Hello,

We need a new lead item for our outdoor toy range: a 1:12 radio-controlled rock crawler truck, for ages eight and up. It stands on four track modules and comes with four spare wheels. We sell it under our brand and have it made under contract, 50,000 a year.

On its tracks it should climb a 30° slope, run at 0.5 m/s, and keep the other three tracks down with one on a 40 mm stone. On wheels it should reach 1 m/s. It must turn round in a path 1.5 m wide, and clear the ground by 30 mm under its axles on tracks. A parent should be able to change tracks for wheels with one hand tool.

It runs at 6 V, draws about 7 W in play, and must last 0.4 h on a charge. Radio reach is 30 m. The handset (2.4 GHz) and charger come from our existing range and are not part of this job.

For the carton, keep it within 430 mm long, 250 wide and 230 high with either running gear, and under 1.35 kg on tracks. Expect sand, dust and dry gravel; we will print "not for water" on the box. Children will drive it into walls at full speed and twist the steered wheels by hand. Neither may break it. It must pass EN 71-1 and EN 62115.

Our aim is 20 euros ex works, without handset and charger. We would rather give up refinement inside than play value outside.

The maker is a contract toy factory with its own toolroom, presses, printing, painting, moulding and assembly lines. It buys from the usual regional trade: die casters, stampers, electronics houses, turned-part and spring makers, foundries, rubber and packaging firms.

Please send us your proposal.

Kind regards,
Product management, outdoor toys

## Design

## What the slope, the stone and the wall ask for

I size at the limit of 1.35 kg. A 30° slope takes 1.35 × 9.81 × 0.5 = 6.6 N, or 3.3 N an axle. At a belt radius of 24 mm that is 0.08 N m an axle, and 0.16 if one axle does all the work.

For the track frames I take the whole truck bouncing on one module at 3 g: 40 N. A wall at 1.3 m/s on wheels, stopped in 5 mm, gives about 1.35 × 1.3² / (2 × 0.005) = 230 N. About 1 kg lies behind the front axle, so some 170 N passes through that axle's links and struts.

## Where the motors go, and how the axles hang

| Choice | Alternative | Why it loses |
|---|---|---|
| Solid axles on four links | Independent arms | A 40 mm stone needs 40 mm of travel at each corner; a solid axle tilts over it with 21 to 24 mm |
| A motor in each axle | One central motor | Needs two telescopic, jointed shafts and two bevel pairs, and takes the battery's place |
| Small motor, moulded gears and clutch for steering | Bought servo | Still needs an overload device between it and the tracks |
| Plain acetal bushes, no differential | Ball bearings, differentials | The 20 euro aim; a locked axle also keeps pulling with one track in the air |

The wheelbase is 244 mm and the track 175. With modules 138 long and belts 35 wide, the truck is 382 × 210 mm.

## Pulling up the slope

Each axle has a 280-size brushed motor, 13 mN m at stall, lying beside the shaft. Spur stages of 10:36, 12:36 and 12:40 give 36:1. Less a tenth for each mesh, stall gives 0.013 × 36 × 0.73 = 0.34 N m, against 0.08 to 0.16 needed. At 9,500 rpm the hub turns at 264 rpm, which is 0.66 m/s on tracks and 1.3 m/s on wheels.

The last mesh carries 0.34 / 0.010 = 34 N at stall, so the output gear is 6.5 mm wide, against 3.5 for the other large gears of the train. The output gear, bushes and joint ends press onto a 5 mm hexagon shaft and butt on each other, so no rings or keys are needed.

## Steering that gives way

Skidding both front tracks at a standstill takes about 2 × 3.3 N × 0.8 × 35 mm = 0.18 N m at the kingpins. The peg radius is 8 mm and the knuckle arms are 16, so the sector needs 0.09 N m straight ahead, its worst position. A 130-size motor of 3.6 mN m through 108:1 and four meshes gives 0.0036 × 108 × 0.66 = 0.255 N m.

The third gear is a slip clutch: a nylon cup with 24 notches, and an acetal pinion with four spring arms. It is set to slip near the motor's stall torque, so a blow or a twisting hand passes by the teeth. A potentiometer sits beyond the clutch, on the sector, so slipping does not shift the centre. Its holder is a trim cap that turns 8° each way.

Lock is 25°. The front shaft drives through a T-shaped end in a slotted cup, centred on the kingpin.

## Struts that stand open

The spring has 0.9 mm wire, 12.1 mm mean diameter and 9 working coils: 79,300 × 0.9⁴ / (8 × 12.1³ × 9) = 0.41 N/mm. Fitted 8.5 mm short, it pushes 3.5 N. A strut closes 0.35 to 0.4 mm for each mm the axle rises, so four struts hold up about 5 N. The sprung parts weigh about 3.7 N, so the chassis stands at full height.

The rod's head ends the 8.5 mm stroke both ways. In a wall hit I estimate a pull of 110 N on a strut's foot, still to be tested. The forked plate over it is therefore 4.4 mm thick.

## A belt that changes places with a tyre

Sprocket and rim share one hub: an 8 mm hexagon and an M4 locknut. The sprocket sits at the top of a triangle, above the stones. Five wheel pairs straddle the belt's inner lugs and guide it. Sprocket and wheels stand 0.7 mm beyond the belt as moulded, which stretches it by 2π × 0.7 = 4.4 mm. The module rocks 15° each way, until a lug meets the end of a slot.

## Materials and processes at 50,000 a year

Moulds pay off at this volume, so nearly every shape is moulded, with walls mostly of 1.6 to 2 mm and draft.

| Pieces | Material | Process and what it asks |
|---|---|---|
| Shell, fins | ABS | Moulded, painted; fins separate, so the shell draws upward |
| Tub, deck, frames, axle housings, steering case and lid, trim cap, rims | ABS | Moulded; housings split at the shaft, so gears are laid in |
| Links, T-ends, cups, drive hexes, tie bar, track frames | PA6 | Moulded; tough under blows |
| Pinions, output gears, sector, clutch wheel | PA6 | Moulded, each running against acetal |
| Compound and steering gears, clutch pinion, bushes, sprockets, rollers, knuckles | Acetal | Moulded; low friction without bearings |
| Belts, tyres | TPE | Moulded; slides draw off the tread |
| Drive shafts | 11SMnPb30 | Sawn from hexagon bar; rear ends turned to M4 |
| Strut rods, roller pins | C10C | Made on the header, knurled, plated |
| Strut springs | Spring steel | Coiled, painted |

Motors, battery, switch, potentiometer, plugs, gear pins, nuts and screws are bought.

## Six volts and the wires

Five AA NiMH cells give 6 V and 700 mAh: 4.2 Wh / 7 W = 0.6 h. All motors stalled draw 2.7 + 2.7 + 1 = 6.4 A, so each has its own resettable fuse behind a 2.6 A main one. The switch carries only a transistor's gate current.

Motor leads are tied inside each axle, rise between the upper links with slack for the travel, and end in plugs on one board. The aerial lies under a plastic cover.

## Building it and opening it again

Each axle is closed on the bench with motor, gears, shaft and lower links inside. Both go under the tub, and link plates trap the lower balls. The upper links, steering lid, switch, deck, side frames, struts and modules follow, then the board and battery. The shell comes off by four clips. The battery door has a captive screw, for the toy standard.

## Against the brief

| Target | Verdict |
|---|---|
| 430 × 250 × 230 mm | Met: 382 long, 203 high; 210 wide on tracks, 220 on wheels |
| 1.35 kg | Open: 1.2 kg is an estimate; the pieces' masses must be added up |
| 0.5 and 1 m/s | Not shown yet: 0.56 and 1.1 m/s at the drives' rated load and a full 6 V; the voltage lost in pack, fuses and bridges must come off |
| 30° slope | To be tested: the motor's torque suffices, but slope and belt take 0.08 + 0.03 = 0.11 N m, or 2.7 × 0.11 / 0.34 = 0.87 A. The drive fuse holds 0.75 A for good and trips surely only at 1.5; 3 m of slope take about 7 s, too short to trip it, but a long climb on a hot day may. The fuse must change to one that holds over 0.87 A when hot and still trips at stall |
| 40 mm stone | Met by geometry: about 47 mm at either axle |
| 1.5 m turn | To be tested: 1.37 m by geometry, but locked axles scrub wide |
| 30 mm clearance | Met: 33 mm, at the guard's screw heads; 28 on wheels |
| One tool | Met: a 7 mm nut driver |
| 6 V, 7 W, 0.4 h | 6 V met; power and run time to be tested, 0.6 h calculated |
| 30 m reach | To be tested |
| Walls, twisting hands | To be tested, after sums for the strut plate and its screw at 110 N, and for the sector's peg, which takes the twist at full lock |
| Sand and dust | To be tested: the housings close face to face, without seals, and the peg's slot under the steering gears needs a shield |
| EN 71-1, EN 62115 | To be tested, the heat of a stalled motor included |
| 50,000 a year | The processes suit it, but 50,000 × 40 = 2 million rollers a year; cavities and cycle times are still to be planned |
| 20 euros | Not costed, which must be done before release; served by moulded gears, plain bushes, brushed motors and no differentials |

These weak spots stay open. Tolerances may spread the clutch from 0.18 to 0.35 N m at the sector, whose 3.9 mm wide teeth must be checked for 0.35 / 0.010 = 35 N. The belt, moulded in its running shape, has a home position of perhaps 0.03 N m an axle, which eats into the slope's margin and has to be measured before the fuse is chosen. The struts have no bumpers; the blow at the end of their stroke needs a sum, and bumpers if the ABS can't take it.

design.py (build123d, millimetres) builds the pieces and their assembly, and ends with product, the parts list, where each made piece names the folder of its shop programs. Its other words: bodies: what moves as one, the first standing still; joins: how the copies of a body hold; joints: a tree, each at 0 in the pose drawn; stops: copies that meet at the end of a range; loops: pins that close a linkage; couples: gears, screws, belts and cables; springs: their two ends; cables: drawn only; order: each copy with the way it comes from, and how far; show: about six seconds of the product at work; beside: lies by the product; yearly: how many are made in a year; spec: the ratings, loads, sizes and flows of such a product; drives: what moves each axis. Part 1 of 3:

FILE: design.py
"""1:12 radio-controlled rock crawler on four track modules, with its four spare wheels. The nose points to -x."""
import math
from bisect import bisect
from functools import cache
from itertools import accumulate

from build123d import *


# ---------------------------------------------------------------- sizes
WHEELBASE, TRACK, HUB_Z = 244, 175, 53
WALL, DRAFT, PLATE = 1.8, 0.6, 3
SCREW, PILOT, CLEAR, BOSS, HEAD_ROOM = 2.5, 2, 2.8, 5.4, 5.3  # tapping screws and their bosses

# Track module: x along the belt, y up from the hub, z outward from the belt's middle.
BELT_W, BAND, RIB_H, RIB_W, STUD_H, RIBS = 35, 1.3, 2.2, 4.2, 1.5, 38  # the band is a thin hinge between the ribs, so its moulded corners run round easily
STUD_ROWS = ((-14.5, -6, 6, 14.5), (-15, 0, 15))
LUG_H, LUG_ROOT, LUG_TIP, LUG_W = 4, 4, 2.2, 13.2  # drive and guide lugs inside the belt; their 11 degree flanks hold in the sprocket by friction
SPROCKET_R, SPROCKET_TEETH, SPROCKET_W = 22.8, 18, 9.8
ROLLER_R, ROLLER_W, ROLLER_PIN, ROLLER_PIN_L = 9.5, 8.7, 3, 30
BELT_STRETCH = 0.7  # rollers and sprocket stand this far beyond the belt as moulded, which stretches it by 4.4 mm, more than the stalled drive lets out
IDLER, ROLLER_PITCH = (54, -16), 28
ROLLER_Y = ROLLER_R + BAND + RIB_H + STUD_H - HUB_Z
ROLLERS = [IDLER, (ROLLER_PITCH, ROLLER_Y), (0, ROLLER_Y), (-ROLLER_PITCH, ROLLER_Y), (-IDLER[0], IDLER[1])]
FRAME_HALF, FRAME_BOSS_R, FRAME_BOSS_IN, FRAME_BOSS_OUT = 7, 16, 12, 15
ROLLER_Z = FRAME_HALF + 0.3
FRAME_SCREWS = [(36, -18), (14, -30), (-14, -30), (-36, -18)]
FRAME_ARM, FRAME_ARM_W, FRAME_ARM_H = (27, -19), 11, 4  # the raised arms of the outer plate
ROCK, STOP_X, STOP_T, STOP_H = 15, 11.4, 3.6, 8  # a lug in an arc slot ends the module's rocking
HUB_D, HUB_HEX, HUB_HEX_L, HUB_WEB, HUB_Y, JOURNAL = 14, 8, 10, 3, 75, 11  # hub drive for sprocket and rim, M4 nut

# Spare wheels.
TYRE_D, TYRE_W, TYRE_WALL, TREAD_H, TREAD_BLOCKS = 95, 42, 2, 2.2, 20
RIM_D, RIM_W, RIM_BORE, SPOKES = 52.4, 35, 49, 8
RING_D, RING_BORE, RING_T, RING_SPIGOT = 56.5, 46, 2.2, 2.8  # the ring is solvent-cemented into the rim
BEAD_KEYS, BEAD_KEY_H, BEAD_KEY_W = 4, 1.2, 2.2  # ribs on the rim drive the tyre through notches in its beads
STACKS = [((-29, -154), -47, 22.5), ((81, -158.5), -54, 4.5)]  # place, the way the upper wheel faces, and its turn
STACK_Z = 82.7

# Axles: the origin is the middle of the shaft
CASE_HALF, CASE_WALL = 15.5, 2
CASE_PLAN = [(-37, 22), (-33, 35), (-15, 35), (-15, 45), (-9, 49.5), (9, 49.5), (21.5, 42)]
CASE_SCREWS = [(-27, 28), (15, 23), (-8, 42)]
SHAFT_HEX, FRONT_SHAFT_L, HEX_PRESS = 5, 95, 0.05
BUSH_D, BUSH_HALF, BUSH_Y, SLEEVE_D = 8, 2.4, 34, 9  # shaft end, bush and output gear butt on each other, which gives each its place
MODULE, BACKLASH, SHIFT, CLOSER = 0.5, 0.1, 0.3, 0.05  # the centres stand closer than standard, since the load pushes them apart by the play
PINION_Z, WHEEL_Z, STEP_Z, OUTPUT_Z = 10, 36, 12, 40
DRIVE_STAGES = [(PINION_Z, WHEEL_Z), (STEP_Z, WHEEL_Z), (STEP_Z, OUTPUT_Z)]  # 36:1
MESH = [MODULE * (a + b) / 2 - CLOSER for a, b in DRIVE_STAGES]
PINION_W, WHEEL_W, COMPOUND_L, OUTPUT_W, GEAR_PIN, GEAR_PIN_L = 5.5, 3.5, 11, 6.5, 2, 14
PIN_SEAT, PIN_OUT = GEAR_PIN + 0.05, (GEAR_PIN_L - COMPOUND_L) / 2 + 0.1  # the pins stand still in blind seats that end this far from the gear
SECOND_X = -MESH[2]
FIRST_X = SECOND_X - MESH[1]
MOTOR_X = FIRST_X + MESH[0]
MOTOR_Y, PINION_Y, FIRST_Y, SECOND_Y, OUTPUT_Y = -3, -7.2, -8.5, -16, -20.2
DRIVE_MOTOR = dict(d=24.2, flats=18.3, body=30.8, cap=6, tabs=3.5, shaft=10, boss=8, boss_h=2)  # size 280 can
STEER_MOTOR = dict(d=20.1, flats=15.1, body=25, cap=5, tabs=3, shaft=9, boss=6.1, boss_h=1.6)  # size 130 can
TERMINAL = 0.33  # the motors' tabs stand this share of the can's diameter from its axis
WIRE_NOTCH_Y, REAR_EAR = 15, (-13, 66)
GUARD_ARC = [(-38.5, 25), (-45.5, 4), (-41, -17.5)]
GUARD_FACE = [(25, 20), (19, 27), (6, 35), (-17.5, 37)]  # height and half width
GUARD_RIBS, GUARD_RIB_PITCH, GUARD_SCREW = 9, 7.6, (-31, 16)
CORNER_RIB, SCREW_PAD, PLINTH_FRONT, PLINTH_TOP = (-34.4, 30.5), 2, -36, 24

KINGPIN_Y, KINGPIN_D, FORK_GAP, LOCK = 58, 5, 12, 25
ARM, BAR_Z, BAR_PIN = 16, 16, 5.2
CUP_D, CUP_BORE, CUP_MOUTH, T_NECK, T_BALL, T_PIN, T_SPAN = 14, 8.4, 3.5, 4.6, 5.4, 3.2, 13
CUP_FLOOR, CUP_END, BOLT_SEAT, T_NOSE = 4.7, 8, 7.5, 4.3  # the nose of the T-end keeps the head of the hub bolt in its pocket
BOX_FLOOR, BOX_RIM, LID_TOP, HUMP_TOP, BOX_FRONT, BOX_BACK, BOX_HALF = 19.5, 35, 38.8, 44, -29.4, 27.5, 18
BOX_SCREWS = [(-25, 14), (15, 14)]
RAMP_FROM, RAMP_TO, RAMP_HALF, HUMP_HALF, RAMP_HOLE = -3, 15, 14.5, 10.8, (0.5, 11.2)
STEER_AT, SECTOR_AT, SECTOR_JOURNAL, PEG_R, PEG_D = (11.6, 0), (-15, 0), 6, 8, 4.6
STEER_WHEEL_Z, STEER_WHEEL_W, STEER_GEAR_L, STEER_PIN, STEER_PIN_L = 30, 3, 7.3, 1.5, 12
STEER_STAGES = [*[(PINION_Z, STEER_WHEEL_Z)] * 3, (PINION_Z, OUTPUT_Z)]  # 108:1
STEER_MESH = [MODULE * (a + b) / 2 - CLOSER for a, b in STEER_STAGES]
CLUTCH_R, CLUTCH_FLOOR, CLUTCH_HUB_D, CLUTCH_HUB_H = 5.25, 0.7, 3.2, 2  # the third gear is a slip clutch, which lets a blow on a track pass by the teeth
CLUTCH_NOTCHES, CLUTCH_DEPTH, CLUTCH_FLANK = 24, 0.35, 35
CLUTCH_SKIRT_D, CLUTCH_SPOKE, CLUTCH_ROOT, CLUTCH_TIP, CLUTCH_NOSE, CLUTCH_GAP = 5, 1.4, 1.2, 0.8, 0.8, 0.1  # its four spring arms taper from root to tip
CLUTCH_SWEEP = 90 - 360 / CLUTCH_NOTCHES
STEER_PINION_Z, STEER_LEVELS, STEER_PIN_LEVELS, SECTOR_Z, SECTOR_W, SECTOR_NECK = 21.5, (21.6, 25.4, 29.2), (20.5, 23, 25.7), 32.6, 3.9, 2.4
SECTOR_SWING = math.degrees(math.asin(ARM * math.sin(math.radians(LOCK)) / PEG_R))
TRIM_D, TRIM_Z, TRIM_TOP, TRIM_SEAT = 22.6, 38.2, 44, 41.6  # the cap turns in a recess of the lid, and one screw clamps it
TRIM_SCREW_R, TRIM_TURN, TRIM_SWING = 8.6, -20, 8
SENSOR, SENSOR_TABS, SENSOR_SHAFT, SENSOR_FLAT = (11, 12, 2.1), (-2.5, 0, 2.5), 4, 3  # a potentiometer in the trim cap reads the sector's angle

# Suspension: ball centres on the axle, and on the chassis from the middle of the tub's underside.
BALL, BALL_PLAY, NECK, NOTCH, CUP_BOSS, SEAT_BORE = 7, 0.3, 3.2, 4.9, 10.4, 5.2  # split ball sockets
LOWER_ON_AXLE, UPPER_ON_AXLE = (16, 35, 0), (22, 5.5, BOX_RIM)
LOWER_ON_TUB, UPPER_ON_TUB = (49, 35, 0), (52, 24, 21)
LOWER_LINK_D, UPPER_LINK_D = 5.2, 4.4
STRUT_L, STRUT_Y = 64, 38
FRONT_FOOT, FRONT_SLOPE, REAR_FOOT, REAR_SLOPE = (12, STRUT_Y, 21), 49, (26.5, 45, 27), 47
EYE_D, EYE_POST, EYE_SEAT, WASHER_TOP = 10, 5.1, 2.9, 6.3
SPRING_D, SPRING_WIRE, SPRING_COILS, SPRING_FREE, SPRING_FROM, SPRING_TO = 13, 0.9, 9, 52, 9, 52.5
BARREL_END, BARREL_BORE, BORE_END, STROKE = 28, 5.6, 11, 8.5
ROD_D, ROD_HEAD, ROD_HEAD_H, ROD_FROM, ROD_TO, FOOT_FROM = 2.5, 5.2, 1.5, BORE_END + STROKE, 51.5, 44
GLAND_FROM = ROD_FROM + ROD_HEAD_H  # the rod's head stops on the gland and on the end of the bore
FOOT_SCREW, BRIDGE_SCREW, BRIDGE_HALF = 10, (14, 31.5), 35.6
FOOT_PLATE, FOOT_FORK_R, FOOT_HEEL_R, FOOT_SCREW_SEAT = 4.4, 6.2, 5, 2.3  # the forked plate over a strut's foot takes the pull of the open strut
BRACE_D, BRACE_L = 5, 60  # a steel pin between each pair of strut towers

# Chassis.
TUB_Z, TUB_H, TUB_END, TUB_HALF, BAY_END, BAY_HALF, BAY_H = 87, UPPER_ON_TUB[2], 57.5, 30, 32, 39, 15.2
PANEL, PANEL_STUDS, PANEL_PITCH = (23, 12.5, 11), 4, 11.5  # half length, height and width of the side panels
DECK_TOP, DECK_END, DECK_HALF, DECK_SCREW = 37.5, 46, 21.2, (42, 26)
COVER_SCREWS, WIRE_WAY, WIRE_GRIP = [(-42, -11.2), (42, 11.2)], 7.5, 1.2  # the cover squeezes the motor leads onto the deck
LINK_PLATE_FROM, LINK_PLATE_SCREW, DOOR_T, DOOR_SCREW, DOOR_TAB_Y = 36.2, (40.5, 35), 2, (37, 0), 13  # underside
DOOR_BOSS, DOOR_THREAD = 4.7, 3.3  # the door's screw is captive: its thread draws back into the boss and stops on the web
BATTERY, BATTERY_X = (53, 73, 14.8), 3.3  # five IEC AA cells of 14.5 x 50.5 side by side, with straps and sleeve
PAIR, PAIR_AT, PAIR_PITCH, PAIR_HALF, PIGTAIL_WAY = (5.2, 10.2), (-26.9, -8), 5, 11, (21, 32)  # the battery's XT30 plug and socket lie ahead of it, on leads that let them be drawn out
BOARD, BOARD_Z, BOARD_SCREW = (76, 36, 1.6), 20, (34, 13)
SOCKET_PITCH, PLUG_TOP, AERIAL_AT, LAMP_HOLE = 2.5, 9.5, (-1.2, 16), (17.2, 11.8)
MOTOR_SOCKETS, SENSOR_SOCKET, SWITCH_SOCKET, BATTERY_PADS = [(-27, -11.4), (-27, -2.9), (27, -4.5)], (-27, 6.8), (27, 4.5), [(-23.5, 14.3), (-28.3, 14.3)]
SWITCH_BODY, SWITCH_PINS, SWITCH_X, SWITCH_Z = (12.7, 6.9, 8), (-4.7, 0, 4.7), 47.5, 17.4  # it lies in a pocket of the rear wall
FRAME_Y, FRAME_T, FRAME_SCREW = 23, 3.6, (42, TUB_Z + 33.5)
FRAME_PEG, FRAME_PEG_D = (35.5, TUB_Z + 29.5), 4.6  # pegs in the deck's wall take the struts' blows off the screws
FRAME_PLAN = [(-75, 118), (-66, 112.4), (53, 112.4), (59, 127), (52, 134), (20, 125), (-40, 125), (-62, 133), (-73, 129)]
TAIL_LOW, TAIL_HIGH, TAIL_KNEE, TAIL_BAR_D = (141, 139), (133, 153), (83, 136), 4.2
POSTS, POST_D, POST_SEAT = [(-66, 152), (86, 156.5)], 4.6, 4  # x and height of each shoulder under the shell

# Shell. A form is its base height, then rows of x, half width, top and fullness.
SHELL_WALL, RELIEF = 1.6, 0.6
HULL = (108, (-145, 22, 118, 3.5), (-142, 28, 133, 3.5), (-136, 32, 144, 3.6), (-127, 35, 151, 3.8), (-114, 38, 155, 4.2), (-95, 40, 156, 4.6), (-70, 42, 156, 4.8),
        (-40, 44, 160, 5), (0, 45, 161, 5), (35, 44, 162, 5), (70, 41, 162, 5), (92, 38, 160, 5), (101, 35, 153, 5), (105, 32, 140, 5))
BONNET = (110, (-151, 8, 120, 3.5), (-149.5, 10.5, 135, 3.5), (-147, 12, 146, 4), (-141, 13.5, 154, 4.5), (-130, 14.5, 159, 5), (-110, 15, 161.5, 5), (-88, 16, 162.5, 5), (-65, 16, 160, 5), (-45, 15, 156, 5))
CABIN = (130, (-68, 22, 151, 3), (-56, 31, 162, 3), (-44, 35, 171, 3), (-30, 37, 176.5, 3), (-8, 38, 178, 3), (15, 37, 176.5, 3), (40, 33, 170, 3), (64, 25, 157, 3))
FLARE = (100, (-112, 30, 146, 6), (-98, 40.5, 149, 7), (-72, 45, 147, 7), (-48, 47, 139, 7), (-24, 48.5, 127, 7), (-6, 48.5, 125, 7), (3, 47, 124, 7), (10, 40, 123, 7))
SHELL_EDGE = [(-170, 130), (-146, 129), (-138, 124.5), (-129, 126), (-118, 137), (-100, 141), (-72, 138), (-51, 130), (-27, 117.5), (35, 117.5), (39, 146), (41, 150.1), (125, 152.4)]
SIDE_WINDOW = [(-41, 31.5), (-31, 27), (-16, 23), (-3, 22.5), (8, 26), (-2, 33.5), (-23, 33.5)]
WINDSCREEN = [(-59, 2), (-46, 2), (-41, 14), (-35, 24.5), (-46, 27.5), (-55, 17)]
LAMP_AT, LAMP_SIZE, LAMP_H = (-124, 21), (19, 9), 1.2
LAMP_Z, BROW_Z, WINDOW_Z = 142, 148, 164  # the heights at which the reliefs have their sizes in plan
LENSES = [((-129.5, 19.5, 137.5), 19), ((-114, 19.5, 149), 14.5)]  # centre and diameter of the sphere of each lamp's lens
LAMP_BARS, LAMP_BAR_PITCH, LENS_RING = 8, 1.4, ((-129, 21), 9.1, 5.6)  # the row of bars in the tip of each lamp; centre and half axes of the ring round its lens
BONNET_RIBS = [-145.5, -139, -132, -123]
BROW = [(-127, 31.6), (-115, 32), (-99, 33), (-66, 33.6), (-32, 37.6), (5, 38.4)]  # the bead along each wing
WING_SEAM = [(-106, 29), (-83, 29), (-77, 25), (-73.5, 24)]
CABIN_LOUVRE = [(14, 31.5), (19, 27.5), (28, 23.5), (31, 25.5), (23, 30.5)]
ARCH_LIP, ARCH_LIP_H = 0.8, 2.4
SCOOP, SCOOP_TOP, SCOOP_RIBS = ((-25, 44.3), (-4, 44.3)), 134, 6  # the grille that stands on each sill
HORN_AT, HORN_TOP = (0, 18), 186.5
# Fins: sections at x, as points of half width and height; then the outline from the side.
FIN_FACE = {0: [(47.5, 105), (47.2, 135), (44.5, 152), (33.5, 178)], 45: [(49, 110), (49.5, 145), (48.5, 168), (39, 192)],
            110: [(53, 125), (54, 155), (53.5, 179), (41, 204)], 185: [(56, 140), (57, 165), (56, 186), (42, 214)]}
FIN_EDGE = [(6, 156), (14, 161), (25, 172), (53, 182), (106, 193.5), (167, 203), (176, 195), (159, 183), (141, 168), (128, 164.5), (95, 162), (67, 154), (43, 144), (37, 134), (36, 115), (24, 116), (12, 124), (9, 136)]
FIN_GROOVE, FIN_BEAD = [(60, 175.5), (91, 184.5), (148, 195.5)], [(27, 171), (53.5, 180.3), (106.3, 191.8), (162, 200.5)]
FIN_KNOB, FIN_VENTS, FIN_TAB_Z, FIN_SCREWS = (21, 128), 5, 150, [(45.5, 27), (54.5, 27)]
FIN_PEGS, FIN_PEG_D, KNOB_BOSS, KNOB_SEAT = [(14, 146, 38.6), (29.5, 123, 41.2)], 5.6, 48.8, 50.2  # x, z and tip of the pegs in the shell's side, and the screw in the knob

# ---------------------------------------------------------------- features
ADD, CUT, KEEP = Mode.ADD, Mode.SUBTRACT, Mode.INTERSECT
BOTH = (-1, 1)


def polar(r, angle, centre=(0, 0)):
    return centre[0] + r * math.cos(math.radians(angle)), centre[1] + r * math.sin(math.radians(angle))


def heading(a, b):
    """The direction from a to b in plan, in degrees."""
    return math.degrees(math.atan2(b[1] - a[1], b[0] - a[0]))


def both_sides(points):
    """Points on the +y side, followed by their mirror images."""
    return [*points, *((x, -y) for x, y in reversed(points) if y)]


def shape(points, r=0):
    with BuildSketch() as sketch:
        area = sum(a[0] * b[1] - a[1] * b[0] for a, b in zip(points, [*points[1:], points[0]]))
        Polygon(*(points if area > 0 else points[::-1]), align=None)
        if r:
            fillet(sketch.vertices(), r)
    return sketch.sketch


def rect(x0, x1, y0, y1, r=0):
    return shape([(x0, y0), (x1, y0), (x1, y1), (x0, y1)], r)


def hexagon(flats):
    return shape([polar(flats / math.sqrt(3), 60 * k) for k in range(6)])


def slot(a, b, width):
    with BuildSketch() as sketch:
        with Locations(((a[0] + b[0]) / 2, (a[1] + b[1]) / 2)):
            SlotCenterToCenter(math.dist(a, b), width, rotation=heading(a, b))
    return sketch.sketch


def arc_slot(r, middle, swing, width):
    with BuildSketch() as sketch:
        with BuildLine():
            path = CenterArc((0, 0), r, middle - swing, 2 * swing)
        SlotArc(path, width)
    return sketch.sketch


def inset(sketch, amount):
    return Face(sketch.face().outer_wire().offset_2d(-amount, Kind.INTERSECTION))


def pad(sketch, z0, z1, mode=ADD, draft=DRAFT, plane=Plane.XY):
    """Extrudes a sketch from z0 to z1; it narrows on the way by the draft."""
    way = math.copysign(1, z1 - z0)
    for face in sketch.faces():
        solid = Solid.extrude(Pos(0, 0, z0) * face, (0, 0, z1 - z0))
        if draft:
            sides = [f for f in solid.faces() if abs(f.normal_at().Z) < 0.5]
            solid = solid.draft(sides, Plane((0, 0, z0), z_dir=(0, 0, way)), draft)
        add(plane * solid, mode=mode)


def peg(at, d, z0, z1, mode=ADD, draft=DRAFT, plane=Plane.XY):
    """A round boss or hole, d across at z0; it narrows toward z1 by the draft."""
    base, high = Plane((*at, z0), z_dir=(0, 0, z1 - z0)), abs(z1 - z0)
    tip = d / 2 - high * math.tan(math.radians(draft))
    add(plane * (Solid.make_cone(d / 2, tip, high, base) if draft else Solid.make_cylinder(d / 2, high, base)), mode=mode)


def turned(profile, mode=ADD, plane=Plane.XY):
    """Revolves a profile of (radius, z) points about z."""
    add(plane * Solid.revolve(Plane.XZ * shape(profile).face(), 360, Axis.Z), mode=mode)


def ball(at, d, mode=ADD):
    add(Pos(*at) * Solid.make_sphere(d / 2), mode=mode)


def along_y(x=0, z=0):
    """The plane whose normal is the line through x, z along y."""
    return Plane((x, 0, z), x_dir=(1, 0, 0), z_dir=(0, 1, 0))


def along_x(y=0, z=0):
    return Plane((0, y, z), x_dir=(0, 1, 0), z_dir=(1, 0, 0))


def pilot(at, z0, z1, plane=Plane.XY):
    """The cored hole for a tapping screw, with its lead-in at z0."""
    peg(at, PILOT + 0.08, z0, z1, CUT, DRAFT, plane)
    peg(at, PILOT + 0.7, z0, z0 + math.copysign(0.4, z1 - z0), CUT, 45, plane)


def spigot(at, d, z0, z1):
    """A short peg that locates the next piece, with its lead-in at z1."""
    edge = z1 - math.copysign(0.4, z1 - z0)
    peg(at, d, z0, edge, draft=0)
    peg(at, d, edge, z1, draft=45)


def through(at, z0, z1, d=CLEAR):
    """A long clearance hole, cored from z0; it has narrowed to d at z1."""
    peg(at, d + 2 * abs(z1 - z0) * math.tan(math.radians(DRAFT)), z0, z1, CUT)


def socket(at, side, toward, notch, reach=8, flare=0.3):
    """Half a ball socket in the boss on that side (+1 above) of the parting: the seat, and the notch in which the neck swings."""
    x, y, z = at
    ball(at, BALL + BALL_PLAY, CUT)
    mouth = [(0, -NOTCH / 2), (3, -NOTCH / 2), (reach, -NOTCH / 2 - (reach - 3) * flare), (reach, NOTCH / 2 + (reach - 3) * flare), (3, NOTCH / 2), (0, NOTCH / 2)]
    pad(Pos(x, y) * Rot(0, 0, toward) * shape(mouth), z, z + side * notch, CUT, 0.6)


# ---------------------------------------------------------------- sculpted bodies
def arch(x, half, base, top, n, slope):
    """The outline across x: half wide at its base, with draft; n is 2 for an ellipse and 6 for nearly square."""
    lean, turns = min(slope * (top - base), 0.6 * half), [k * math.pi / 400 for k in range(401)]
    rise = [abs(math.sin(t)) ** (2 / n) if 0 < k < 400 else 0 for k, t in enumerate(turns)]
    fine = [Vector(x, (half - lean * r) * math.copysign(abs(math.cos(t)) ** (2 / n), math.cos(t)), base + (top - base) * r) for t, r in zip(turns, rise)]
    run = [0, *accumulate((b - a).length for a, b in zip(fine, fine[1:]))]
    spots = [(bisect(run, s := run[-1] * k / 16) - 1, s) for k in range(1, 16)]
    points = [fine[0], *(fine[i] + (fine[i + 1] - fine[i]) * ((s - run[i]) / (run[i + 1] - run[i])) for i, s in spots), fine[-1]]
    ways = [Vector(0, -lean, way * (top - base)).normalized() * (run[-1] / 16) for way in (1, -1)]
    return Wire([Edge.make_spline(points, ways, parameters=list(range(17)), scale=False), Edge.make_line(fine[-1], fine[0])])


def even(rows, count=30):
    """Rows at even steps, on curves that pass through the given ones and never overshoot them."""
    steps = [math.hypot(b[0] - a[0], max(abs(b[1] - a[1]), abs(b[2] - a[2]))) for a, b in zip(rows, rows[1:])]
    rates = [[(v - u) / h for u, v in zip(a, b)] for a, b, h in zip(rows, rows[1:], steps)]
    slopes = [rates[0], *([2 * p * q / (p + q) if p * q > 0 else 0 for p, q in zip(a, b)] for a, b in zip(rates, rates[1:])), rates[-1]]
    for i in range(count):
        s, k = i * sum(steps) / (count - 1), 0
        while k < len(steps) - 1 and s > steps[k]:
            s, k = s - steps[k], k + 1
        t, h = s / steps[k], steps[k]
        yield [(1 + 2 * t) * (1 - t) ** 2 * a + t * (1 - t) ** 2 * h * p + t * t * (3 - 2 * t) * b + t * t * (t - 1) * h * q for a, b, p, q in zip(rows[k], rows[k + 1], slopes[k], slopes[k + 1])]


@cache
def body(form, wall=0.0):
    """A smooth solid along x from (base height, rows of x, half width, top, fullness); with wall, the room inside it."""
    base, rows = form[0], list(even(form[1:]))
    near = [(rows[max(k - 1, 0)], rows[min(k + 1, len(rows) - 1)]) for k in range(len(rows))]
    sections = []
    for (x, half, top, n), (a, b) in zip(rows, near):
        widen, climb = ((b[i] - a[i]) / (b[0] - a[0]) for i in (1, 2))
        steep = math.hypot(1, climb)
        half -= wall * (math.hypot(1, widen) - widen * climb / steep)
        sections.append(arch(x + wall * climb / steep, half, base - wall, top - wall / steep, n, 0.03 * math.hypot(1, widen)))
    return Solid.make_loft(sections)


# ---------------------------------------------------------------- track module
def wrap(circles):
    """The taut path, clockwise, round circles of (centre, radius): for each, the angles at which it arrives and leaves."""
    ways = [heading(a, b) + 90 - math.degrees(math.asin((ra - rb) / math.dist(a, b))) for (a, ra), (b, rb) in zip(circles, [*circles[1:], circles[0]])]
    return [(centre, r, ways[k - 1], ways[k - 1] - (ways[k - 1] - ways[k]) % 360) for k, (centre, r) in enumerate(circles)]


def wrapped(circles, more=0):
    with BuildSketch() as sketch:
        with BuildLine():
            path = wrap(circles)
            for (centre, r, start, end), (after, r_after, next_start, _) in zip(path, [*path[1:], path[0]]):
                ThreePointArc(*(polar(r + more, a, centre) for a in (start, (start + end) / 2, end)))
                Line(polar(r + more, end, centre), polar(r_after + more, next_start, after))
        make_face()
    face = sketch.face()
    return face if face.normal_at().Z > 0 else -face


BELT_PATH = [((0, 0), SPROCKET_R), *((ROLLERS[k], ROLLER_R) for k in (0, 1, 3, 4))]


def belt_stations():
    """A place on the belt's inner face for each rib, y pointing out, evenly spaced along the middle of the band from the top of the sprocket."""
    path, legs = wrap(BELT_PATH), []
    for (centre, r, start, end), (after, r_after, _, _) in zip(path, [*path[1:], path[0]]):
        legs.append((math.radians(start - end) * (r + BAND / 2), centre, r, start, end, None))
        legs.append((math.dist(polar(r, end, centre), polar(r_after, end, after)), centre, r, end, end, end - 90))
    whole = sum(leg[0] for leg in legs)
    for k in range(RIBS):
        s = (legs[0][0] / 2 + k * whole / RIBS) % whole
        for length, centre, r, start, end, onward in legs:
            if s <= length:
                angle = start + (end - start) * s / length
                point = polar(r, angle, centre)
                yield Pos(*(point if onward is None else polar(s, onward, point))) * Rot(0, 0, angle - 90)
                break
            s -= length


def make_belt():
    stations = list(belt_stations())
    rib = shape([(-RIB_W / 2, 1), (RIB_W / 2, 1), (RIB_W / 2 - 0.5, BAND + RIB_H), (0.5 - RIB_W / 2, BAND + RIB_H)])
    lug = shape([(-LUG_ROOT / 2, 0.6), (-LUG_TIP / 2, -LUG_H), (LUG_TIP / 2, -LUG_H), (LUG_ROOT / 2, 0.6)])
    studs = [place * Solid.make_cone(1.4, 0.9, STUD_H + 0.2, Plane((0, BAND + RIB_H - 0.2, z), z_dir=(0, 1, 0))) for k, place in enumerate(stations) for z in STUD_ROWS[k % 2]]
    with BuildPart() as belt:
        with BuildSketch():
            add([wrapped(BELT_PATH, BAND), *(place * rib for place in stations)])
            add(wrapped(BELT_PATH), mode=CUT)
        extrude(amount=BELT_W / 2, both=True)
        with BuildSketch():
            add([place * lug for place in stations])
        extrude(amount=LUG_W / 2, both=True)
        add(studs)
    return belt.part


def hub_drive(z0, z1):
    """The hub that sprocket and rim share: hexagon socket, web, and the well for the M4 nut."""
    pad(hexagon(HUB_HEX + 0.25), z0, z0 + HUB_HEX_L, CUT, 0.5)
    peg((0, 0), HUB_HEX + 1.8, z0, z0 + 0.8, CUT, 45)
    peg((0, 0), 4.3, z0, z1, CUT, 0)
    peg((0, 0), 11, z1, z0 + HUB_HEX_L + HUB_WEB, CUT)


def make_sprocket():
    inner, outer, root = HUB_Y - TRACK / 2, FRAME_BOSS_OUT - 0.5, SPROCKET_R - LUG_H - 0.4
    pitch = 360 / SPROCKET_TEETH
    flank = [(root, 6), (SPROCKET_R + BELT_STRETCH - 1, 6), (SPROCKET_R + BELT_STRETCH, 7)]  # radial, and eased at the tip
    teeth = shape([polar(r, 90 + k * pitch + a) for k in range(SPROCKET_TEETH) for r, a in (*flank, *((r, pitch - a) for r, a in flank[::-1]))])
    with BuildPart() as sprocket:
        for side, end in ((-1, inner), (1, outer)):
            pad(teeth, 0, side * SPROCKET_W / 2)
            peg((0, 0), 2 * root - 3.6, side * SPROCKET_W / 2, side, CUT, 2)
            peg((0, 0), HUB_D, 0, end, draft=0.5)
        for k in range(6):
            peg(polar(12.5, 60 * k), 7, -1, 1, CUT, 0)
        hub_drive(inner, outer)
    return sprocket.part


def module_plate(boss_top, outer):
    """Half of the module's frame, open toward the belt's middle at z = 0."""
    corner, inside = ROLLER_R - LUG_H - 1.1, FRAME_HALF - WALL
    foot = wrapped([(ROLLERS[k], corner) for k in (0, 1, 3, 4)])
    crown = wrapped([((0, 0), FRAME_BOSS_R + 0.5), ((33, IDLER[1]), corner - 0.5), ((-33, IDLER[1]), corner - 0.5)])
    with BuildPart() as plate:
        for part in (foot, crown):
            pad(part, 0, FRAME_HALF)
        for part in (foot, crown):
            pad(inset(part, 1.6), 0, inside, CUT)
        peg((0, 0), 2 * (SPROCKET_R + BELT_STRETCH + 1), 0, inside, CUT, 1)
        peg((0, 0), 2 * FRAME_BOSS_R, FRAME_HALF, boss_top, draft=1)
        for way in BOTH if outer else ():
            end = (way * FRAME_ARM[0], FRAME_ARM[1])
            pad(slot((0, 0), end, FRAME_ARM_W), FRAME_HALF, FRAME_HALF + FRAME_ARM_H, draft=3)
            pad(slot((0, 0), end, FRAME_ARM_W - 2 * WALL), inside, inside + FRAME_ARM_H, CUT, 3)
        peg((0, 0), 2 * (FRAME_BOSS_R - WALL), inside, boss_top - WALL, CUT, 1)
        peg((0, 0), HUB_D + 0.1, boss_top - WALL, boss_top, CUT, 0)
        for at in ROLLERS:
            peg(at, 2 * corner - 1.2, inside, 0)
            peg(at, 5, 0, inside, CUT)  # the pin bears in the outer wall only
            peg(at, ROLLER_PIN + 0.2, inside, FRAME_HALF, CUT, 0)
        for at in FRAME_SCREWS:
            if outer:
                peg(at, BOSS + 1, inside, 0)
                through(at, 0, FRAME_HALF)
                peg(at, 4.6, 0, 1.2, CUT, 0)
            else:
                peg(at, BOSS, inside, 0)
                spigot(at, 4.4, 0, -1)
                pilot(at, -1, 5.7)
        if outer:
            for k in range(6):
                peg(polar(11, 30 + 60 * k), 3.4, boss_top - WALL, boss_top, CUT, 0)
        else:
            reach = (STOP_H - STOP_T) / 2
            for middle in (0, 180):
                pad(arc_slot(math.hypot(STOP_X, reach), middle, ROCK + heading((0, 0), (STOP_X, reach)) - 1.8, STOP_T + 0.8), boss_top - WALL, boss_top, CUT, 0)
    return plate.part


def make_outer_plate():
    return module_plate(FRAME_BOSS_OUT, True)


def make_inner_plate():
    return module_plate(FRAME_BOSS_IN, False)


def make_roller():
    r = ROLLER_R + BELT_STRETCH
    with BuildPart() as roller:
        peg((0, 0), 2 * r, 0, ROLLER_W, draft=0.5)
        peg((0, 0), 2 * r - 3, ROLLER_W, 0, CUT)
        peg((0, 0), 6.2, 0, ROLLER_W)
        for k in range(5):
            pad(Rot(0, 0, 72 * k) * rect(2, r - 1, -0.75, 0.75), 0, ROLLER_W - 1.7)
        peg((0, 0), ROLLER_PIN - 0.03, 0, ROLLER_PIN_L / 2 - ROLLER_Z, CUT, 0)  # pressed onto the pin's knurl until the pin meets the floor
        peg((0, 0), ROLLER_PIN + 0.6, 0, 0.4, CUT, 45)
    return roller.part


ROLLER_PIN_PROFILE = [(0, 0), (ROLLER_PIN / 2 - 0.3, 0), (ROLLER_PIN / 2, 0.3), (ROLLER_PIN / 2, ROLLER_PIN_L - 0.3), (ROLLER_PIN / 2 - 0.3, ROLLER_PIN_L), (0, ROLLER_PIN_L)]


def make_roller_pin():
    with BuildPart() as pin:
        turned(ROLLER_PIN_PROFILE)
    return pin.part


# ---------------------------------------------------------------- spare wheels
def tyre_section(wall=0):
    """The carcass from bead to bead; with wall, the hollow inside it."""
    bead, r, seat, w = RIM_D / 2 - 0.5 - wall, TYRE_D / 2 - TREAD_H - wall, RIM_W / 2 - wall, TYRE_W / 2 - wall
    shoulder = 9 - wall
    with BuildSketch(Plane.XZ) as section:
        with BuildLine():
            lip = Polyline((r, 0), (bead, 0), (bead, seat), (RING_D / 2 + 0.4 + wall / 2, seat))
            side = ThreePointArc(lip @ 1, (32 + wall / 4, w - 0.9), (r - shoulder, w))
            RadiusArc(side @ 1, (r, w - shoulder), shoulder)
            Line((r, w - shoulder), (r, 0))
        make_face()
        mirror(about=Plane.XZ)
    return section.sketch


def bead_key(k, play=0):
    return Rot(0, 0, 360 / BEAD_KEYS * k) * rect(RIM_BORE / 2 + 0.4, RIM_D / 2 + BEAD_KEY_H + play, -BEAD_KEY_W / 2 - play, BEAD_KEY_W / 2 + play)


def make_tyre():
    pitch, top, root, w = 360 / TREAD_BLOCKS, TYRE_D / 2 - 0.1, TYRE_D / 2 - TREAD_H - 1, TYRE_W / 2
    with BuildPart(mode=Mode.PRIVATE) as lug:  # wraps over the shoulder onto the sidewall
        pad(shape([(root, 8.5), (top, 8.5), (top, w - 7), (top - 2.4, w - 2.4), (top - 6.2, w - 0.2), (top - 7.6, w - 1.6), (root - 1, w - 6)]), -5, 5, draft=0, plane=Plane.XZ)
        pad(shape([(-1.5, 8.5), (1.5, 8.5), (4.2, 12.8), (3.2, w), (-3.8, w), (-4.2, 11)]), 30, 50, KEEP, 0, along_x())
    with BuildPart(mode=Mode.PRIVATE) as bar:
        pad(shape([(-3.2, -6.5), (0.5, -7.5), (3, -2), (3.2, 6.5), (-0.5, 7.5), (-3, 2)]), root, top, draft=0, plane=along_x())
    with BuildPart() as tyre:
        revolve(tyre_section(), Axis.Z)
        add([Rot(0, 0, turn + k * pitch) * block for k in range(TREAD_BLOCKS) for block, turn in ((lug.part, 0), (Rot(180, 0, 0) * lug.part, pitch / 2), (bar.part, pitch / 4))])
        revolve(tyre_section(TYRE_WALL), Axis.Z, mode=CUT)
        for k in range(BEAD_KEYS):
            pad(bead_key(k, 0.1), -w, w, CUT, 0)
    return tyre.part


def make_rim():
    half, bore, hub = RIM_W / 2, RIM_BORE, -14
    with BuildPart() as rim:
        peg((0, 0), RING_D, -half - WALL, -half, draft=0)
        peg((0, 0), RIM_D + 0.2, -half, half, draft=0.5)
        peg((0, 0), bore + 0.3, -half - WALL, 6, CUT, 0.5)
        r = bore / 2
        turned([(0, 6), (r - 0.7, 6), (r - 0.5, half - 3.1), (r, half - 3), (r, half - 0.3), (r + 0.3, half), (0, half)], CUT)
        for k in range(BEAD_KEYS):
            pad(bead_key(k), -half, half, draft=0.5)
        for k in range(SPOKES):
            for side in BOTH:
                pad(Rot(0, 0, 360 / SPOKES * k) * rect(8, bore / 2 + 0.5, side * 2.1 - 0.8, side * 2.1 + 0.8), 6, half - 3.2)
        turned([(0, 9.5), (11, 9.5), (bore / 2 - 1.5, half - 3.2), (0, half)], CUT)  # the spokes are dished
        peg((0, 0), 23, 6, 9.5, draft=2)
        peg((0, 0), HUB_D + 0.4, 6, hub, draft=0.5)
        hub_drive(hub, 9.5)
    return rim.part


def make_rim_ring():
    r = RIM_BORE / 2 - 0.1
    with BuildPart() as ring:
        turned([(RING_BORE / 2, -RING_SPIGOT), (r - 0.4, -RING_SPIGOT), (r, 0.4 - RING_SPIGOT), (r, 0), (RING_D / 2, 0), (RING_D / 2, RING_T - 0.6),
                (RING_D / 2 - 0.6, RING_T), (RING_BORE / 2 + 0.8, RING_T), (RING_BORE / 2 + 0.05, 0)])
        for k in range(SPOKES):
            peg(polar((RING_D + RING_BORE) / 4 + 0.2, 360 / SPOKES * k), 2, RING_T - 0.9, RING_T, CUT, 0)
            for side in BOTH:  # a notch in line with each spoke
                pad(Rot(0, 0, 360 / SPOKES * k) * rect(RING_BORE / 2 - 1, RING_D / 2 + 1, side * 2.1 - 0.4, side * 2.1 + 0.4), RING_T - 0.5, RING_T, CUT, 0)
    return ring.part


# ---------------------------------------------------------------- gears and shafts
def teeth(count):
    """Involute teeth, the first on +x. Pinions are shifted out and wheels in, so the centres stay standard."""
    shift, pressure = (SHIFT if count < 17 else -SHIFT), math.radians(20)
    pitch = MODULE * count / 2
    base, tip, root = pitch * math.cos(pressure), pitch + MODULE * (shift + (0.85 if count < 17 else 1)), pitch - MODULE * (1.25 - shift)
    thick = MODULE * (math.pi / 2 + 2 * shift * math.tan(pressure)) - BACKLASH / 2

    def half(r):
        roll = math.acos(min(base / r, 1))
        return math.degrees(thick / (2 * pitch) + math.tan(pressure) - pressure - math.tan(roll) + roll)

    radii, edges = (root, (max(root, base) + tip) / 2, tip), []
    for k in range(count):
        rising, falling = ([polar(r, 360 / count * k + side * half(r)) for r in radii] for side in BOTH)
        edges += [Edge.make_three_point_arc(*rising), Edge.make_line(rising[-1], falling[-1]), Edge.make_three_point_arc(*falling[::-1]),
                  Edge.make_line(falling[0], polar(root, 360 / count * (k + 1) - half(root)))]
    return Face(Wire(edges))


def phases(centres, stages):
    """How far each gear of a train is turned, from the pinion to the output, to be in mesh."""
    turns = [0]
    for a, b, (driver, follower) in reversed(list(zip(centres, centres[1:], stages))):
        line = heading(b, a)
        turns.insert(0, line + 180 + 180 / driver - (turns[0] - line) * follower / driver)
    return turns


def make_pinion():
    with BuildPart() as pinion:
        pad(teeth(PINION_Z), 0, PINION_W, draft=0)
        peg((0, 0), GEAR_PIN - 0.02, 0, PINION_W, CUT, 0)  # pressed onto the knurl of the motor's 2 mm shaft
        peg((0, 0), GEAR_PIN + 0.4, 0, 0.3, CUT, 45)
    return pinion.part


def make_compound_gear():
    with BuildPart() as gear:
        pad(teeth(WHEEL_Z), 0, WHEEL_W, draft=0)
        turned([(3, 0), (7, 0), (6.8, 1.5), (3.2, 1.5)], CUT)
        pad(teeth(STEP_Z), WHEEL_W, COMPOUND_L, draft=0)
        peg((0, 0), GEAR_PIN + 0.1, 0, COMPOUND_L, CUT, 0)  # runs greased on its pin
        peg((0, 0), GEAR_PIN + 0.6, 0, 0.3, CUT, 45)
    return gear.part


def make_steering_gear():
    with BuildPart() as gear:
        pad(teeth(STEER_WHEEL_Z), 0, STEER_WHEEL_W, draft=0)
        turned([(2.4, 0), (5.6, 0), (5.4, 1.2), (2.6, 1.2)], CUT)
        pad(teeth(PINION_Z), STEER_WHEEL_W, STEER_GEAR_L, draft=0)
        peg((0, 0), STEER_PIN + 0.1, 0, STEER_GEAR_L, CUT, 0)  # runs greased on its pin
        peg((0, 0), STEER_PIN + 0.6, 0, 0.3, CUT, 45)
    return gear.part


def make_clutch_wheel():
    """The driving half of the slip clutch: a cup with V notches round its wall."""
    half = (CLUTCH_DEPTH + 0.1) / math.tan(math.radians(CLUTCH_FLANK))
    notch = shape([(CLUTCH_R + CLUTCH_DEPTH, 0), (CLUTCH_R - 0.1, half), (CLUTCH_R - 0.1, -half)])
    with BuildPart() as wheel:
        pad(teeth(STEER_WHEEL_Z), 0, STEER_WHEEL_W, draft=0)
        with BuildSketch(Plane.XY.offset(CLUTCH_FLOOR)):
            Circle(CLUTCH_R)
            with PolarLocations(0, CLUTCH_NOTCHES, CLUTCH_SWEEP):
                add(notch)
        extrude(amount=STEER_WHEEL_W, mode=CUT)
        peg((0, 0), 2 * CLUTCH_R + 0.8, STEER_WHEEL_W, STEER_WHEEL_W - 0.5, CUT, 45)
        peg((0, 0), CLUTCH_HUB_D, CLUTCH_FLOOR, CLUTCH_HUB_H, draft=0)
        peg((0, 0), STEER_PIN + 0.1, 0, CLUTCH_HUB_H, CUT, 0)  # runs greased on its pin
        peg((0, 0), STEER_PIN + 0.6, 0, 0.3, CUT, 45)
    return wheel.part


def clutch_arms():
    """Two spokes, each with a spring arm to either side; the arms' round noses press into the notches of the clutch wheel."""
    rim = CLUTCH_R - CLUTCH_GAP
    nose = polar(rim, CLUTCH_SWEEP)
    near, far = (polar(CLUTCH_NOSE / 2, CLUTCH_SWEEP + 90 * side, nose) for side in BOTH)
    heel = polar(-CLUTCH_TIP, CLUTCH_SWEEP, far)
    with BuildSketch() as arms:
        with BuildLine():
            ThreePointArc((rim, 0), polar(rim, CLUTCH_SWEEP / 2), near)
            ThreePointArc(near, polar(CLUTCH_NOSE / 2, CLUTCH_SWEEP, nose), far)
            Line(far, heel)
            ThreePointArc(heel, polar(rim - (CLUTCH_ROOT + CLUTCH_TIP) / 2, CLUTCH_SWEEP / 2), (rim - CLUTCH_ROOT, 0))
            Line((rim - CLUTCH_ROOT, 0), (rim, 0))
        make_face()
        mirror(about=Plane.XZ)
        mirror(about=Plane.YZ)
        Circle(CLUTCH_SKIRT_D / 2)
        Rectangle(2 * rim - CLUTCH_ROOT, CLUTCH_SPOKE)
        fillet(arms.vertices().filter_by(lambda corner: abs(abs(corner.Y) - CLUTCH_SPOKE / 2) < 0.01), 0.6)
    return arms.sketch


def make_clutch_pinion():
    """The driven half: it stands on the wheel's hub, and its greased arms click over the notches at about the motor's stall torque."""
    foot = CLUTCH_FLOOR + CLUTCH_GAP
    with BuildPart() as pinion:
        pad(clutch_arms(), foot, STEER_WHEEL_W, draft=0)
        pad(teeth(PINION_Z), STEER_WHEEL_W, STEER_GEAR_L, draft=0)
        peg((0, 0), CLUTCH_HUB_D + 2 * CLUTCH_GAP, foot, CLUTCH_HUB_H, CUT, 0)
        peg((0, 0), CLUTCH_HUB_D + 0.8, foot, foot + 0.4, CUT, 45)
        peg((0, 0), STEER_PIN + 0.1, CLUTCH_HUB_H, STEER_GEAR_L, CUT, 0)  # runs greased on its pin
        peg((0, 0), STEER_PIN + 0.6, CLUTCH_HUB_H, CLUTCH_HUB_H + 0.3, CUT, 45)
    return pinion.part


def hex_bore(z0, z1):
    """A press fit on the hexagon shaft, with its lead-in at z0."""
    pad(hexagon(SHAFT_HEX - HEX_PRESS), z0, z1, CUT, 0)
    peg((0, 0), SHAFT_HEX + 1.2, z0, z0 + math.copysign(0.7, z1 - z0), CUT, 45)


OUTPUT_L = BUSH_Y - BUSH_HALF + OUTPUT_Y


def make_output_gear():
    with BuildPart() as gear:
        pad(teeth(OUTPUT_Z), 0, OUTPUT_W, draft=0)
        for face, way in ((0, 1), (OUTPUT_W, -1)):
            turned([(4.5, face), (7.8, face), (7.6, face + 2.2 * way), (4.7, face + 2.2 * way)], CUT)
        peg((0, 0), SLEEVE_D - 0.2, OUTPUT_W, OUTPUT_L)
        hex_bore(0, OUTPUT_L)
        pad(hexagon(SHAFT_HEX + 0.5), OUTPUT_L, OUTPUT_W, CUT)  # the sleeve is clear of the shaft
    return gear.part


def make_bush():
    """Its two flanges straddle a rib of the housing."""
    with BuildPart() as bush:
        peg((0, 0), BUSH_D, -BUSH_HALF, BUSH_HALF, draft=0)
        for side in BOTH:
            peg((0, 0), BUSH_D + 2, side * 1.2, side * BUSH_HALF, draft=0)
        hex_bore(-BUSH_HALF, BUSH_HALF)
    return bush.part


def make_front_shaft():
    end, corner = FRONT_SHAFT_L / 2, SHAFT_HEX / math.sqrt(3)
    with BuildPart() as shaft:
        pad(hexagon(SHAFT_HEX), -end, end, draft=0)
        turned([(0, -end), (corner - 0.7, -end), (corner + 0.3, 1 - end), (corner + 0.3, end - 1), (corner - 0.7, end), (0, end)], KEEP)
    return shaft.part


NUT_H = 3.2  # an ISO 4032 M4 nut, tight on the shaft's shoulder, is the steel face on which the hub nut clamps a sprocket or a rim
REAR_SHOULDER, REAR_THREAD_L, THREAD_RELIEF, RELIEF_D = HUB_Y + HUB_HEX_L - NUT_H, 13.7, 1.2, 3


def make_rear_shaft():
    half = [(SHAFT_HEX, REAR_SHOULDER), (RELIEF_D / 2, REAR_SHOULDER), (RELIEF_D / 2, REAR_SHOULDER + THREAD_RELIEF), (2, REAR_SHOULDER + THREAD_RELIEF),
            (2, REAR_SHOULDER + REAR_THREAD_L - 0.5), (1.5, REAR_SHOULDER + REAR_THREAD_L), (0, REAR_SHOULDER + REAR_THREAD_L)]
    with BuildPart() as shaft:
        pad(hexagon(SHAFT_HEX), -REAR_SHOULDER - REAR_THREAD_L, REAR_SHOULDER + REAR_THREAD_L, draft=0)
        turned([*((r, -z) for r, z in half[::-1]), *half], KEEP)
    return shaft.part


def hub_hexagon(z, length=HUB_HEX_L):
    """The male hexagon that takes a sprocket or a rim."""
    pad(hexagon(HUB_HEX), z, z + length)
    turned([(HUB_HEX / 2 - 0.4, z + length), (HUB_HEX / 2 + 1.1, z + length - 1.5), (HUB_HEX / 2 + 1.1, z + length)], CUT)


def make_drive_hex():
    bush, end = BUSH_Y + BUSH_HALF - HUB_Y, REAR_SHOULDER - HUB_Y
    with BuildPart() as hub:
        peg((0, 0), JOURNAL + 2, -10.5, -9, draft=0)
        peg((0, 0), SLEEVE_D, -10.5, bush, draft=0.5)
        peg((0, 0), JOURNAL, -9, 0, draft=0.5)
        hub_hexagon(0, end)
        hex_bore(bush, end)
        pad(hexagon(SHAFT_HEX + 0.7), bush, end - 2.8, CUT, 0.5)  # only the outer end grips
    return hub.part


def make_t_end():
    """The origin is the middle of the universal joint."""
    bush = BUSH_Y + BUSH_HALF - KINGPIN_Y
    with BuildPart() as end:
        turned([(0, bush - 0.15), (SLEEVE_D / 2 - 0.3, bush + 0.05), (SLEEVE_D / 2, bush + 0.45), (SLEEVE_D / 2, -8.5), (T_NECK / 2, -7), (T_NECK / 2, 0), (0, 0)])
        ball((0, 0, 0), T_BALL)
        turned([(0, 1.7), (1.9, 1.7), (1.9, T_NOSE - 0.5), (1, T_NOSE - 0.1), (0, T_NOSE)])
        for side in BOTH:
            turned([(0, 0), (T_PIN / 2, 0), (T_PIN / 2, side * (T_SPAN / 2 - 0.4)), (T_PIN / 2 - 0.4, side * T_SPAN / 2), (0, side * T_SPAN / 2)], plane=along_x())
        hex_bore(bush - 0.2, FRONT_SHAFT_L / 2 - KINGPIN_Y)
    return end.part


def make_stub_cup():
    with BuildPart() as cup:
        peg((0, 0), CUP_D, -CUP_MOUTH, CUP_END)
        peg((0, 0), JOURNAL, CUP_END, HUB_Y - KINGPIN_Y, draft=0.5)
        hub_hexagon(HUB_Y - KINGPIN_Y)
        peg((0, 0), CUP_BORE + 0.2, -CUP_MOUTH, CUP_FLOOR, CUT)
        peg((0, 0), CUP_BORE + 1.2, -CUP_MOUTH, 0.6 - CUP_MOUTH, CUT, 45)
        pad(rect(-CUP_D, CUP_D, -T_PIN / 2 - 0.45, T_PIN / 2 + 0.45), -CUP_MOUTH, CUP_FLOOR, CUT)
        pad(hexagon(7.1), CUP_FLOOR, BOLT_SEAT, CUT, 0)  # holds the head of an ISO 4017 M4 bolt
        through((0, 0), BOLT_SEAT, HUB_Y - KINGPIN_Y + HUB_HEX_L, 4.1)
    return cup.part


# ---------------------------------------------------------------- axle housings
def mirrored(points):
    return [(x, side * y, *rest) for x, y, *rest in points for side in BOTH]


def can(motor, play=0):
    with BuildSketch() as outline:
        Circle(motor["d"] / 2 + play)
        Rectangle(motor["flats"] + 2 * play, motor["d"] + 5, mode=KEEP)
    return outline.sketch


def cup_boss(at, z0):
    """The boss for half a ball socket, rising from z0, and its cored bore."""
    peg(at[:2], CUP_BOSS, z0, at[2], draft=0.5)
    peg(at[:2], SEAT_BORE, at[2], z0, CUT)


def foot_place(foot, way):
    """At a strut's foot ball on that side, with x toward its eye in plan."""
    x, y, z = foot
    return Pos(x, way * y, z) * Rot(0, 0, way * heading((0, y), (STRUT_L * math.cos(math.radians(REAR_SLOPE)), STRUT_Y)))

def foot_mount(foot, way):
    """The lower half of a foot's socket, and the boss for the screw of its strut plate."""
    place = foot_place(foot, way)
    at, screw = tuple(place.position), tuple((place * Pos(-FOOT_SCREW, 0)).position)[:2]
    pad(slot(screw, at[:2], 2), CASE_HALF, at[2])
    cup_boss(at, CASE_HALF)
    peg(screw, BOSS + 0.4, CASE_HALF, at[2])
    pilot(screw, at[2], CASE_HALF - 0.8)
    socket(at, -1, heading(screw, at), 1)


def part_cups(floor):
    """Opens the slit between the two bosses for the upper links."""
    pad(rect(UPPER_ON_AXLE[0] - 6, BOX_BACK - 2, -1, 1), BOX_RIM, floor, CUT, 0.5)


def seat(x, y0, y1, d):
    peg((0, 0), d, y0, y1, CUT, 0, along_y(x))


@cache
def axle_case(side):
    """What all four housing halves share: tray, bearing ribs, motor cradle, link sockets and screw bosses. side is +1 for an upper half."""
    floor, plan = side * (CASE_HALF - CASE_WALL), shape(both_sides(CASE_PLAN), 3)
    with BuildPart() as case:
        pad(plan, 0, side * CASE_HALF)
        for at in mirrored([CORNER_RIB]):
            peg(at, 3, 0, side * CASE_HALF)
        pad(inset(plan, CASE_WALL), 0, floor, CUT)
        for x, y, reach in ((FIRST_X, FIRST_Y, (-11, 3.5)), (SECOND_X, SECOND_Y, (-5, 5))):
            for face, way in ((y, 1), (y - COMPOUND_L, -1)):
                pad(rect(x + reach[0], x + reach[1], face + way * 0.15, face + way * 2.6), floor, 0, draft=0.5)
                seat(x, face, face + way * PIN_OUT, PIN_SEAT)
        pad(rect(MOTOR_X - 6, MOTOR_X + 6.5, MOTOR_Y - 1.9, MOTOR_Y - 0.05), floor, 0, draft=0.5)
        seat(MOTOR_X, MOTOR_Y - 2.2, MOTOR_Y + 0.2, DRIVE_MOTOR["boss"] + 0.1)
        for y in (3, 17):
            pad(rect(-36, MOTOR_X + 8.5, y - 0.9, y + 0.9), floor, 0, draft=0.5)
            pad(can(DRIVE_MOTOR, 0.1), y - 1.2, y + 1.2, CUT, 0, along_y(MOTOR_X))
        back = MOTOR_Y + DRIVE_MOTOR["body"] + 0.15
        pad(rect(CASE_SCREWS[0][0], MOTOR_X - 5, back, back + 1.8), floor, 0, draft=0.5)
        for way in BOTH:
            pad(rect(-14.5, 12, way * BUSH_Y - 1, way * BUSH_Y + 1), floor, 0, draft=0.5)
            seat(0, way * BUSH_Y - 1.2, way * BUSH_Y + 1.2, BUSH_D + 0.15)
            seat(0, way * 47, way * 50, SLEEVE_D + 0.3)
        for at in mirrored([LOWER_ON_AXLE]):
            cup_boss(at, floor)
            socket(at, side, 0, 9 if side > 0 else 2.5)
        for at in mirrored(CASE_SCREWS):
            case_screw(at, side, floor)
        pad(rect(19, 22, WIRE_NOTCH_Y - 3.2, WIRE_NOTCH_Y + 3.2), 0, side * 1.6, CUT, 0)
        if side < 0:
            for at in mirrored([GUARD_SCREW]):
                peg(at, BOSS, floor, 7.8 - CASE_HALF)
                pilot(at, -CASE_HALF, 6.6 - CASE_HALF)
        else:
            for x, y in mirrored(CASE_SCREWS[:1]):  # the heads at the guard's end lie sunk in pads
                pad(rect(x - 5, x + 5.5, y - 5, y + 5, 2), CASE_HALF, CASE_HALF + SCREW_PAD, draft=5)
                peg((x, y), HEAD_ROOM + 0.1, CASE_HALF + SCREW_PAD, CASE_HALF, CUT, 1)
    return case.part


def case_screw(at, side, floor):
    """A screw boss; the lower one's spigot enters the upper one and locates the halves."""
    if side > 0:
        peg(at, BOSS + 1, floor, 0, draft=0.5)
        through(at, 0, CASE_HALF)
        peg(at, 4.5, 0, 1.2, CUT, 0)
    else:
        peg(at, BOSS + 0.2, floor, 0, draft=0.5)
        spigot(at, 4.3, 0, 1)
        pilot(at, 1, -12)


def kingpin_tongues(side):
    for way in BOTH:
        tongue = wrapped([((0, way * KINGPIN_Y), 5.8), ((5.5 * way, way * 46.5), 2.9), ((-5.5 * way, way * 46.5), 2.9)])
        pad(tongue, side * FORK_GAP, side * CASE_HALF, draft=2)
        peg((0, way * KINGPIN_Y), KINGPIN_D + 0.3, side * FORK_GAP, side * CASE_HALF, CUT)
        peg((0, way * KINGPIN_Y), KINGPIN_D + 1.1, side * FORK_GAP, side * (FORK_GAP + 0.5), CUT, 45)


def make_front_lower():
    floor, foot = CASE_WALL - CASE_HALF, BOX_FLOOR - STEER_MOTOR["body"]
    with BuildPart() as case:
        add(axle_case(-1))
        kingpin_tongues(-1)
        for dx in (-5.6, 5.6):  # the steering motor stands in these until the upper half holds it
            pad(rect(STEER_AT[0] + dx - 0.8, STEER_AT[0] + dx + 0.8, -10.5, 10.5), floor, foot + 4)
        pad(Pos(*STEER_AT) * can(STEER_MOTOR, -0.25), foot + 4, foot, CUT)
    return case.part


def make_front_upper():
    with BuildPart() as case:
        add(axle_case(1))
        kingpin_tongues(1)
        deck = rect(-8, 21.3, -BOX_HALF, BOX_HALF, 2)
        pad(deck, CASE_HALF, BOX_FLOOR)
        pad(inset(deck, 1.6), BOX_FLOOR, CASE_HALF, CUT)
        for at in mirrored(BOX_SCREWS):
            peg(at, BOSS + 0.6, CASE_HALF, BOX_FLOOR)
            peg(at, BOSS, CASE_HALF - CASE_WALL, 11.6)
            spigot(at, 4.3, BOX_FLOOR, BOX_FLOOR + 1)
            pilot(at, BOX_FLOOR + 1, 12.8)
        pad(Pos(*STEER_AT) * can(STEER_MOTOR, 0.2), CASE_HALF - CASE_WALL, CASE_HALF, CUT, 0)
        pad(rect(PLINTH_FRONT, BOX_FRONT - 0.3, 1 - BOX_HALF, BOX_HALF - 1, 1.5), CASE_HALF, PLINTH_TOP)
        for y0, y1 in ((-15.2, -8.5), (-5.7, 2), (4, 15.2)):  # the plinth is cored between the ribs
            pad(rect(PLINTH_FRONT + 1.7, BOX_FRONT - 2, y0, y1), CASE_HALF - CASE_WALL, PLINTH_TOP - WALL, CUT)
        for way in BOTH:
            foot_mount(FRONT_FOOT, way)
    return case.part


def rear_tubes(side):
    """Half of each axle tube, with the hub's bearing, the module's stop lug and a screw ear."""
    end = HUB_Y - 0.4
    for way in BOTH:
        with BuildPart(mode=Mode.PRIVATE) as tube:
            turned([(SLEEVE_D / 2 + 0.15, way * 48), (8.8, way * 48), (8.8, way * (end - 0.3)), (JOURNAL / 2 + 0.7, way * end), (JOURNAL / 2 + 0.1, way * end), (JOURNAL / 2 + 0.1, way * (HUB_Y - 8.6)),
                    (7, way * (HUB_Y - 8.7)), (7, way * 50), (SLEEVE_D / 2 + 0.15, way * 49.8)], plane=along_y())
            stop_lug(way * end)
            pad(rect(-20, 20, -90, 90), 0, side * 20, KEEP, 0)
            ear = (REAR_EAR[0], way * REAR_EAR[1])
            pad(rect(ear[0], -7.5, ear[1] - 3, ear[1] + 3), 0, side * 2, draft=0)
            peg(ear, BOSS + 0.6, 0, 2 if side > 0 else -7.8)
            if side > 0:
                peg(ear, CLEAR, 0, 2, CUT, 0)
            else:
                pilot(ear, 0, -6.6)
        add(tube.part)


def stop_lug(end):
    """The lug that ends the module's rocking; its web stops short of the tube's end, and it stands 4 beyond it."""
    way, reach = math.copysign(1, end), (STOP_H - STOP_T) / 2
    pad(slot((STOP_X, -reach), (STOP_X, reach), STOP_T), end - 8 * way, end + 4 * way, draft=0, plane=along_y())
    for side in BOTH:
        pad(rect(7, STOP_X, end - 7.9 * way, end - 0.5 * way), 0, side * 3.8)


def make_rear_lower():
    with BuildPart() as case:
        add(axle_case(-1))
        rear_tubes(-1)
    return case.part


BRIDGE = shape(both_sides([(-20, BOX_HALF), (10, BOX_HALF), (10, BRIDGE_HALF), (BOX_BACK, BRIDGE_HALF)]), 3)


def make_rear_upper():
    roof = CASE_HALF - CASE_WALL
    with BuildPart() as case:
        add(axle_case(1))
        rear_tubes(1)
        pad(BRIDGE, roof, BOX_RIM)
        pad(inset(BRIDGE, WALL + 0.1), BOX_RIM, CASE_HALF, CUT)
        for at in mirrored(CASE_SCREWS[1:2]):
            peg(at, CLEAR, roof, CASE_HALF, CUT, 0)
        for at in mirrored([BRIDGE_SCREW]):
            peg(at, BOSS + 0.6, CASE_HALF, BOX_RIM)
            pilot(at, BOX_RIM, CASE_HALF + 2)
        (x, y, z), (u, w, v) = UPPER_ON_AXLE, REAR_FOOT
        for way in BOTH:
            cup_boss((x, way * y, z), CASE_HALF)
            socket((x, way * y, z), -1, way * 20, 4)
            shelf = [((u - FOOT_SCREW, way * (w + 1)), 4.4), ((u, way * w), 5.8), ((u - 2.5, way * (BRIDGE_HALF - 3.2)), 3), ((u - FOOT_SCREW, way * (BRIDGE_HALF - 3.2)), 3)]
            pad(wrapped(shelf[::way]), roof, CASE_HALF, draft=0)
            for along in (u - 3, u - FOOT_SCREW):  # ribs tie the foot's bosses to the bridge
                pad(rect(along - 1, along + 1, way * (BRIDGE_HALF - 1), way * (w - 0.5)), CASE_HALF, v)
            foot_mount(REAR_FOOT, way)
        part_cups(CASE_HALF)
    return case.part
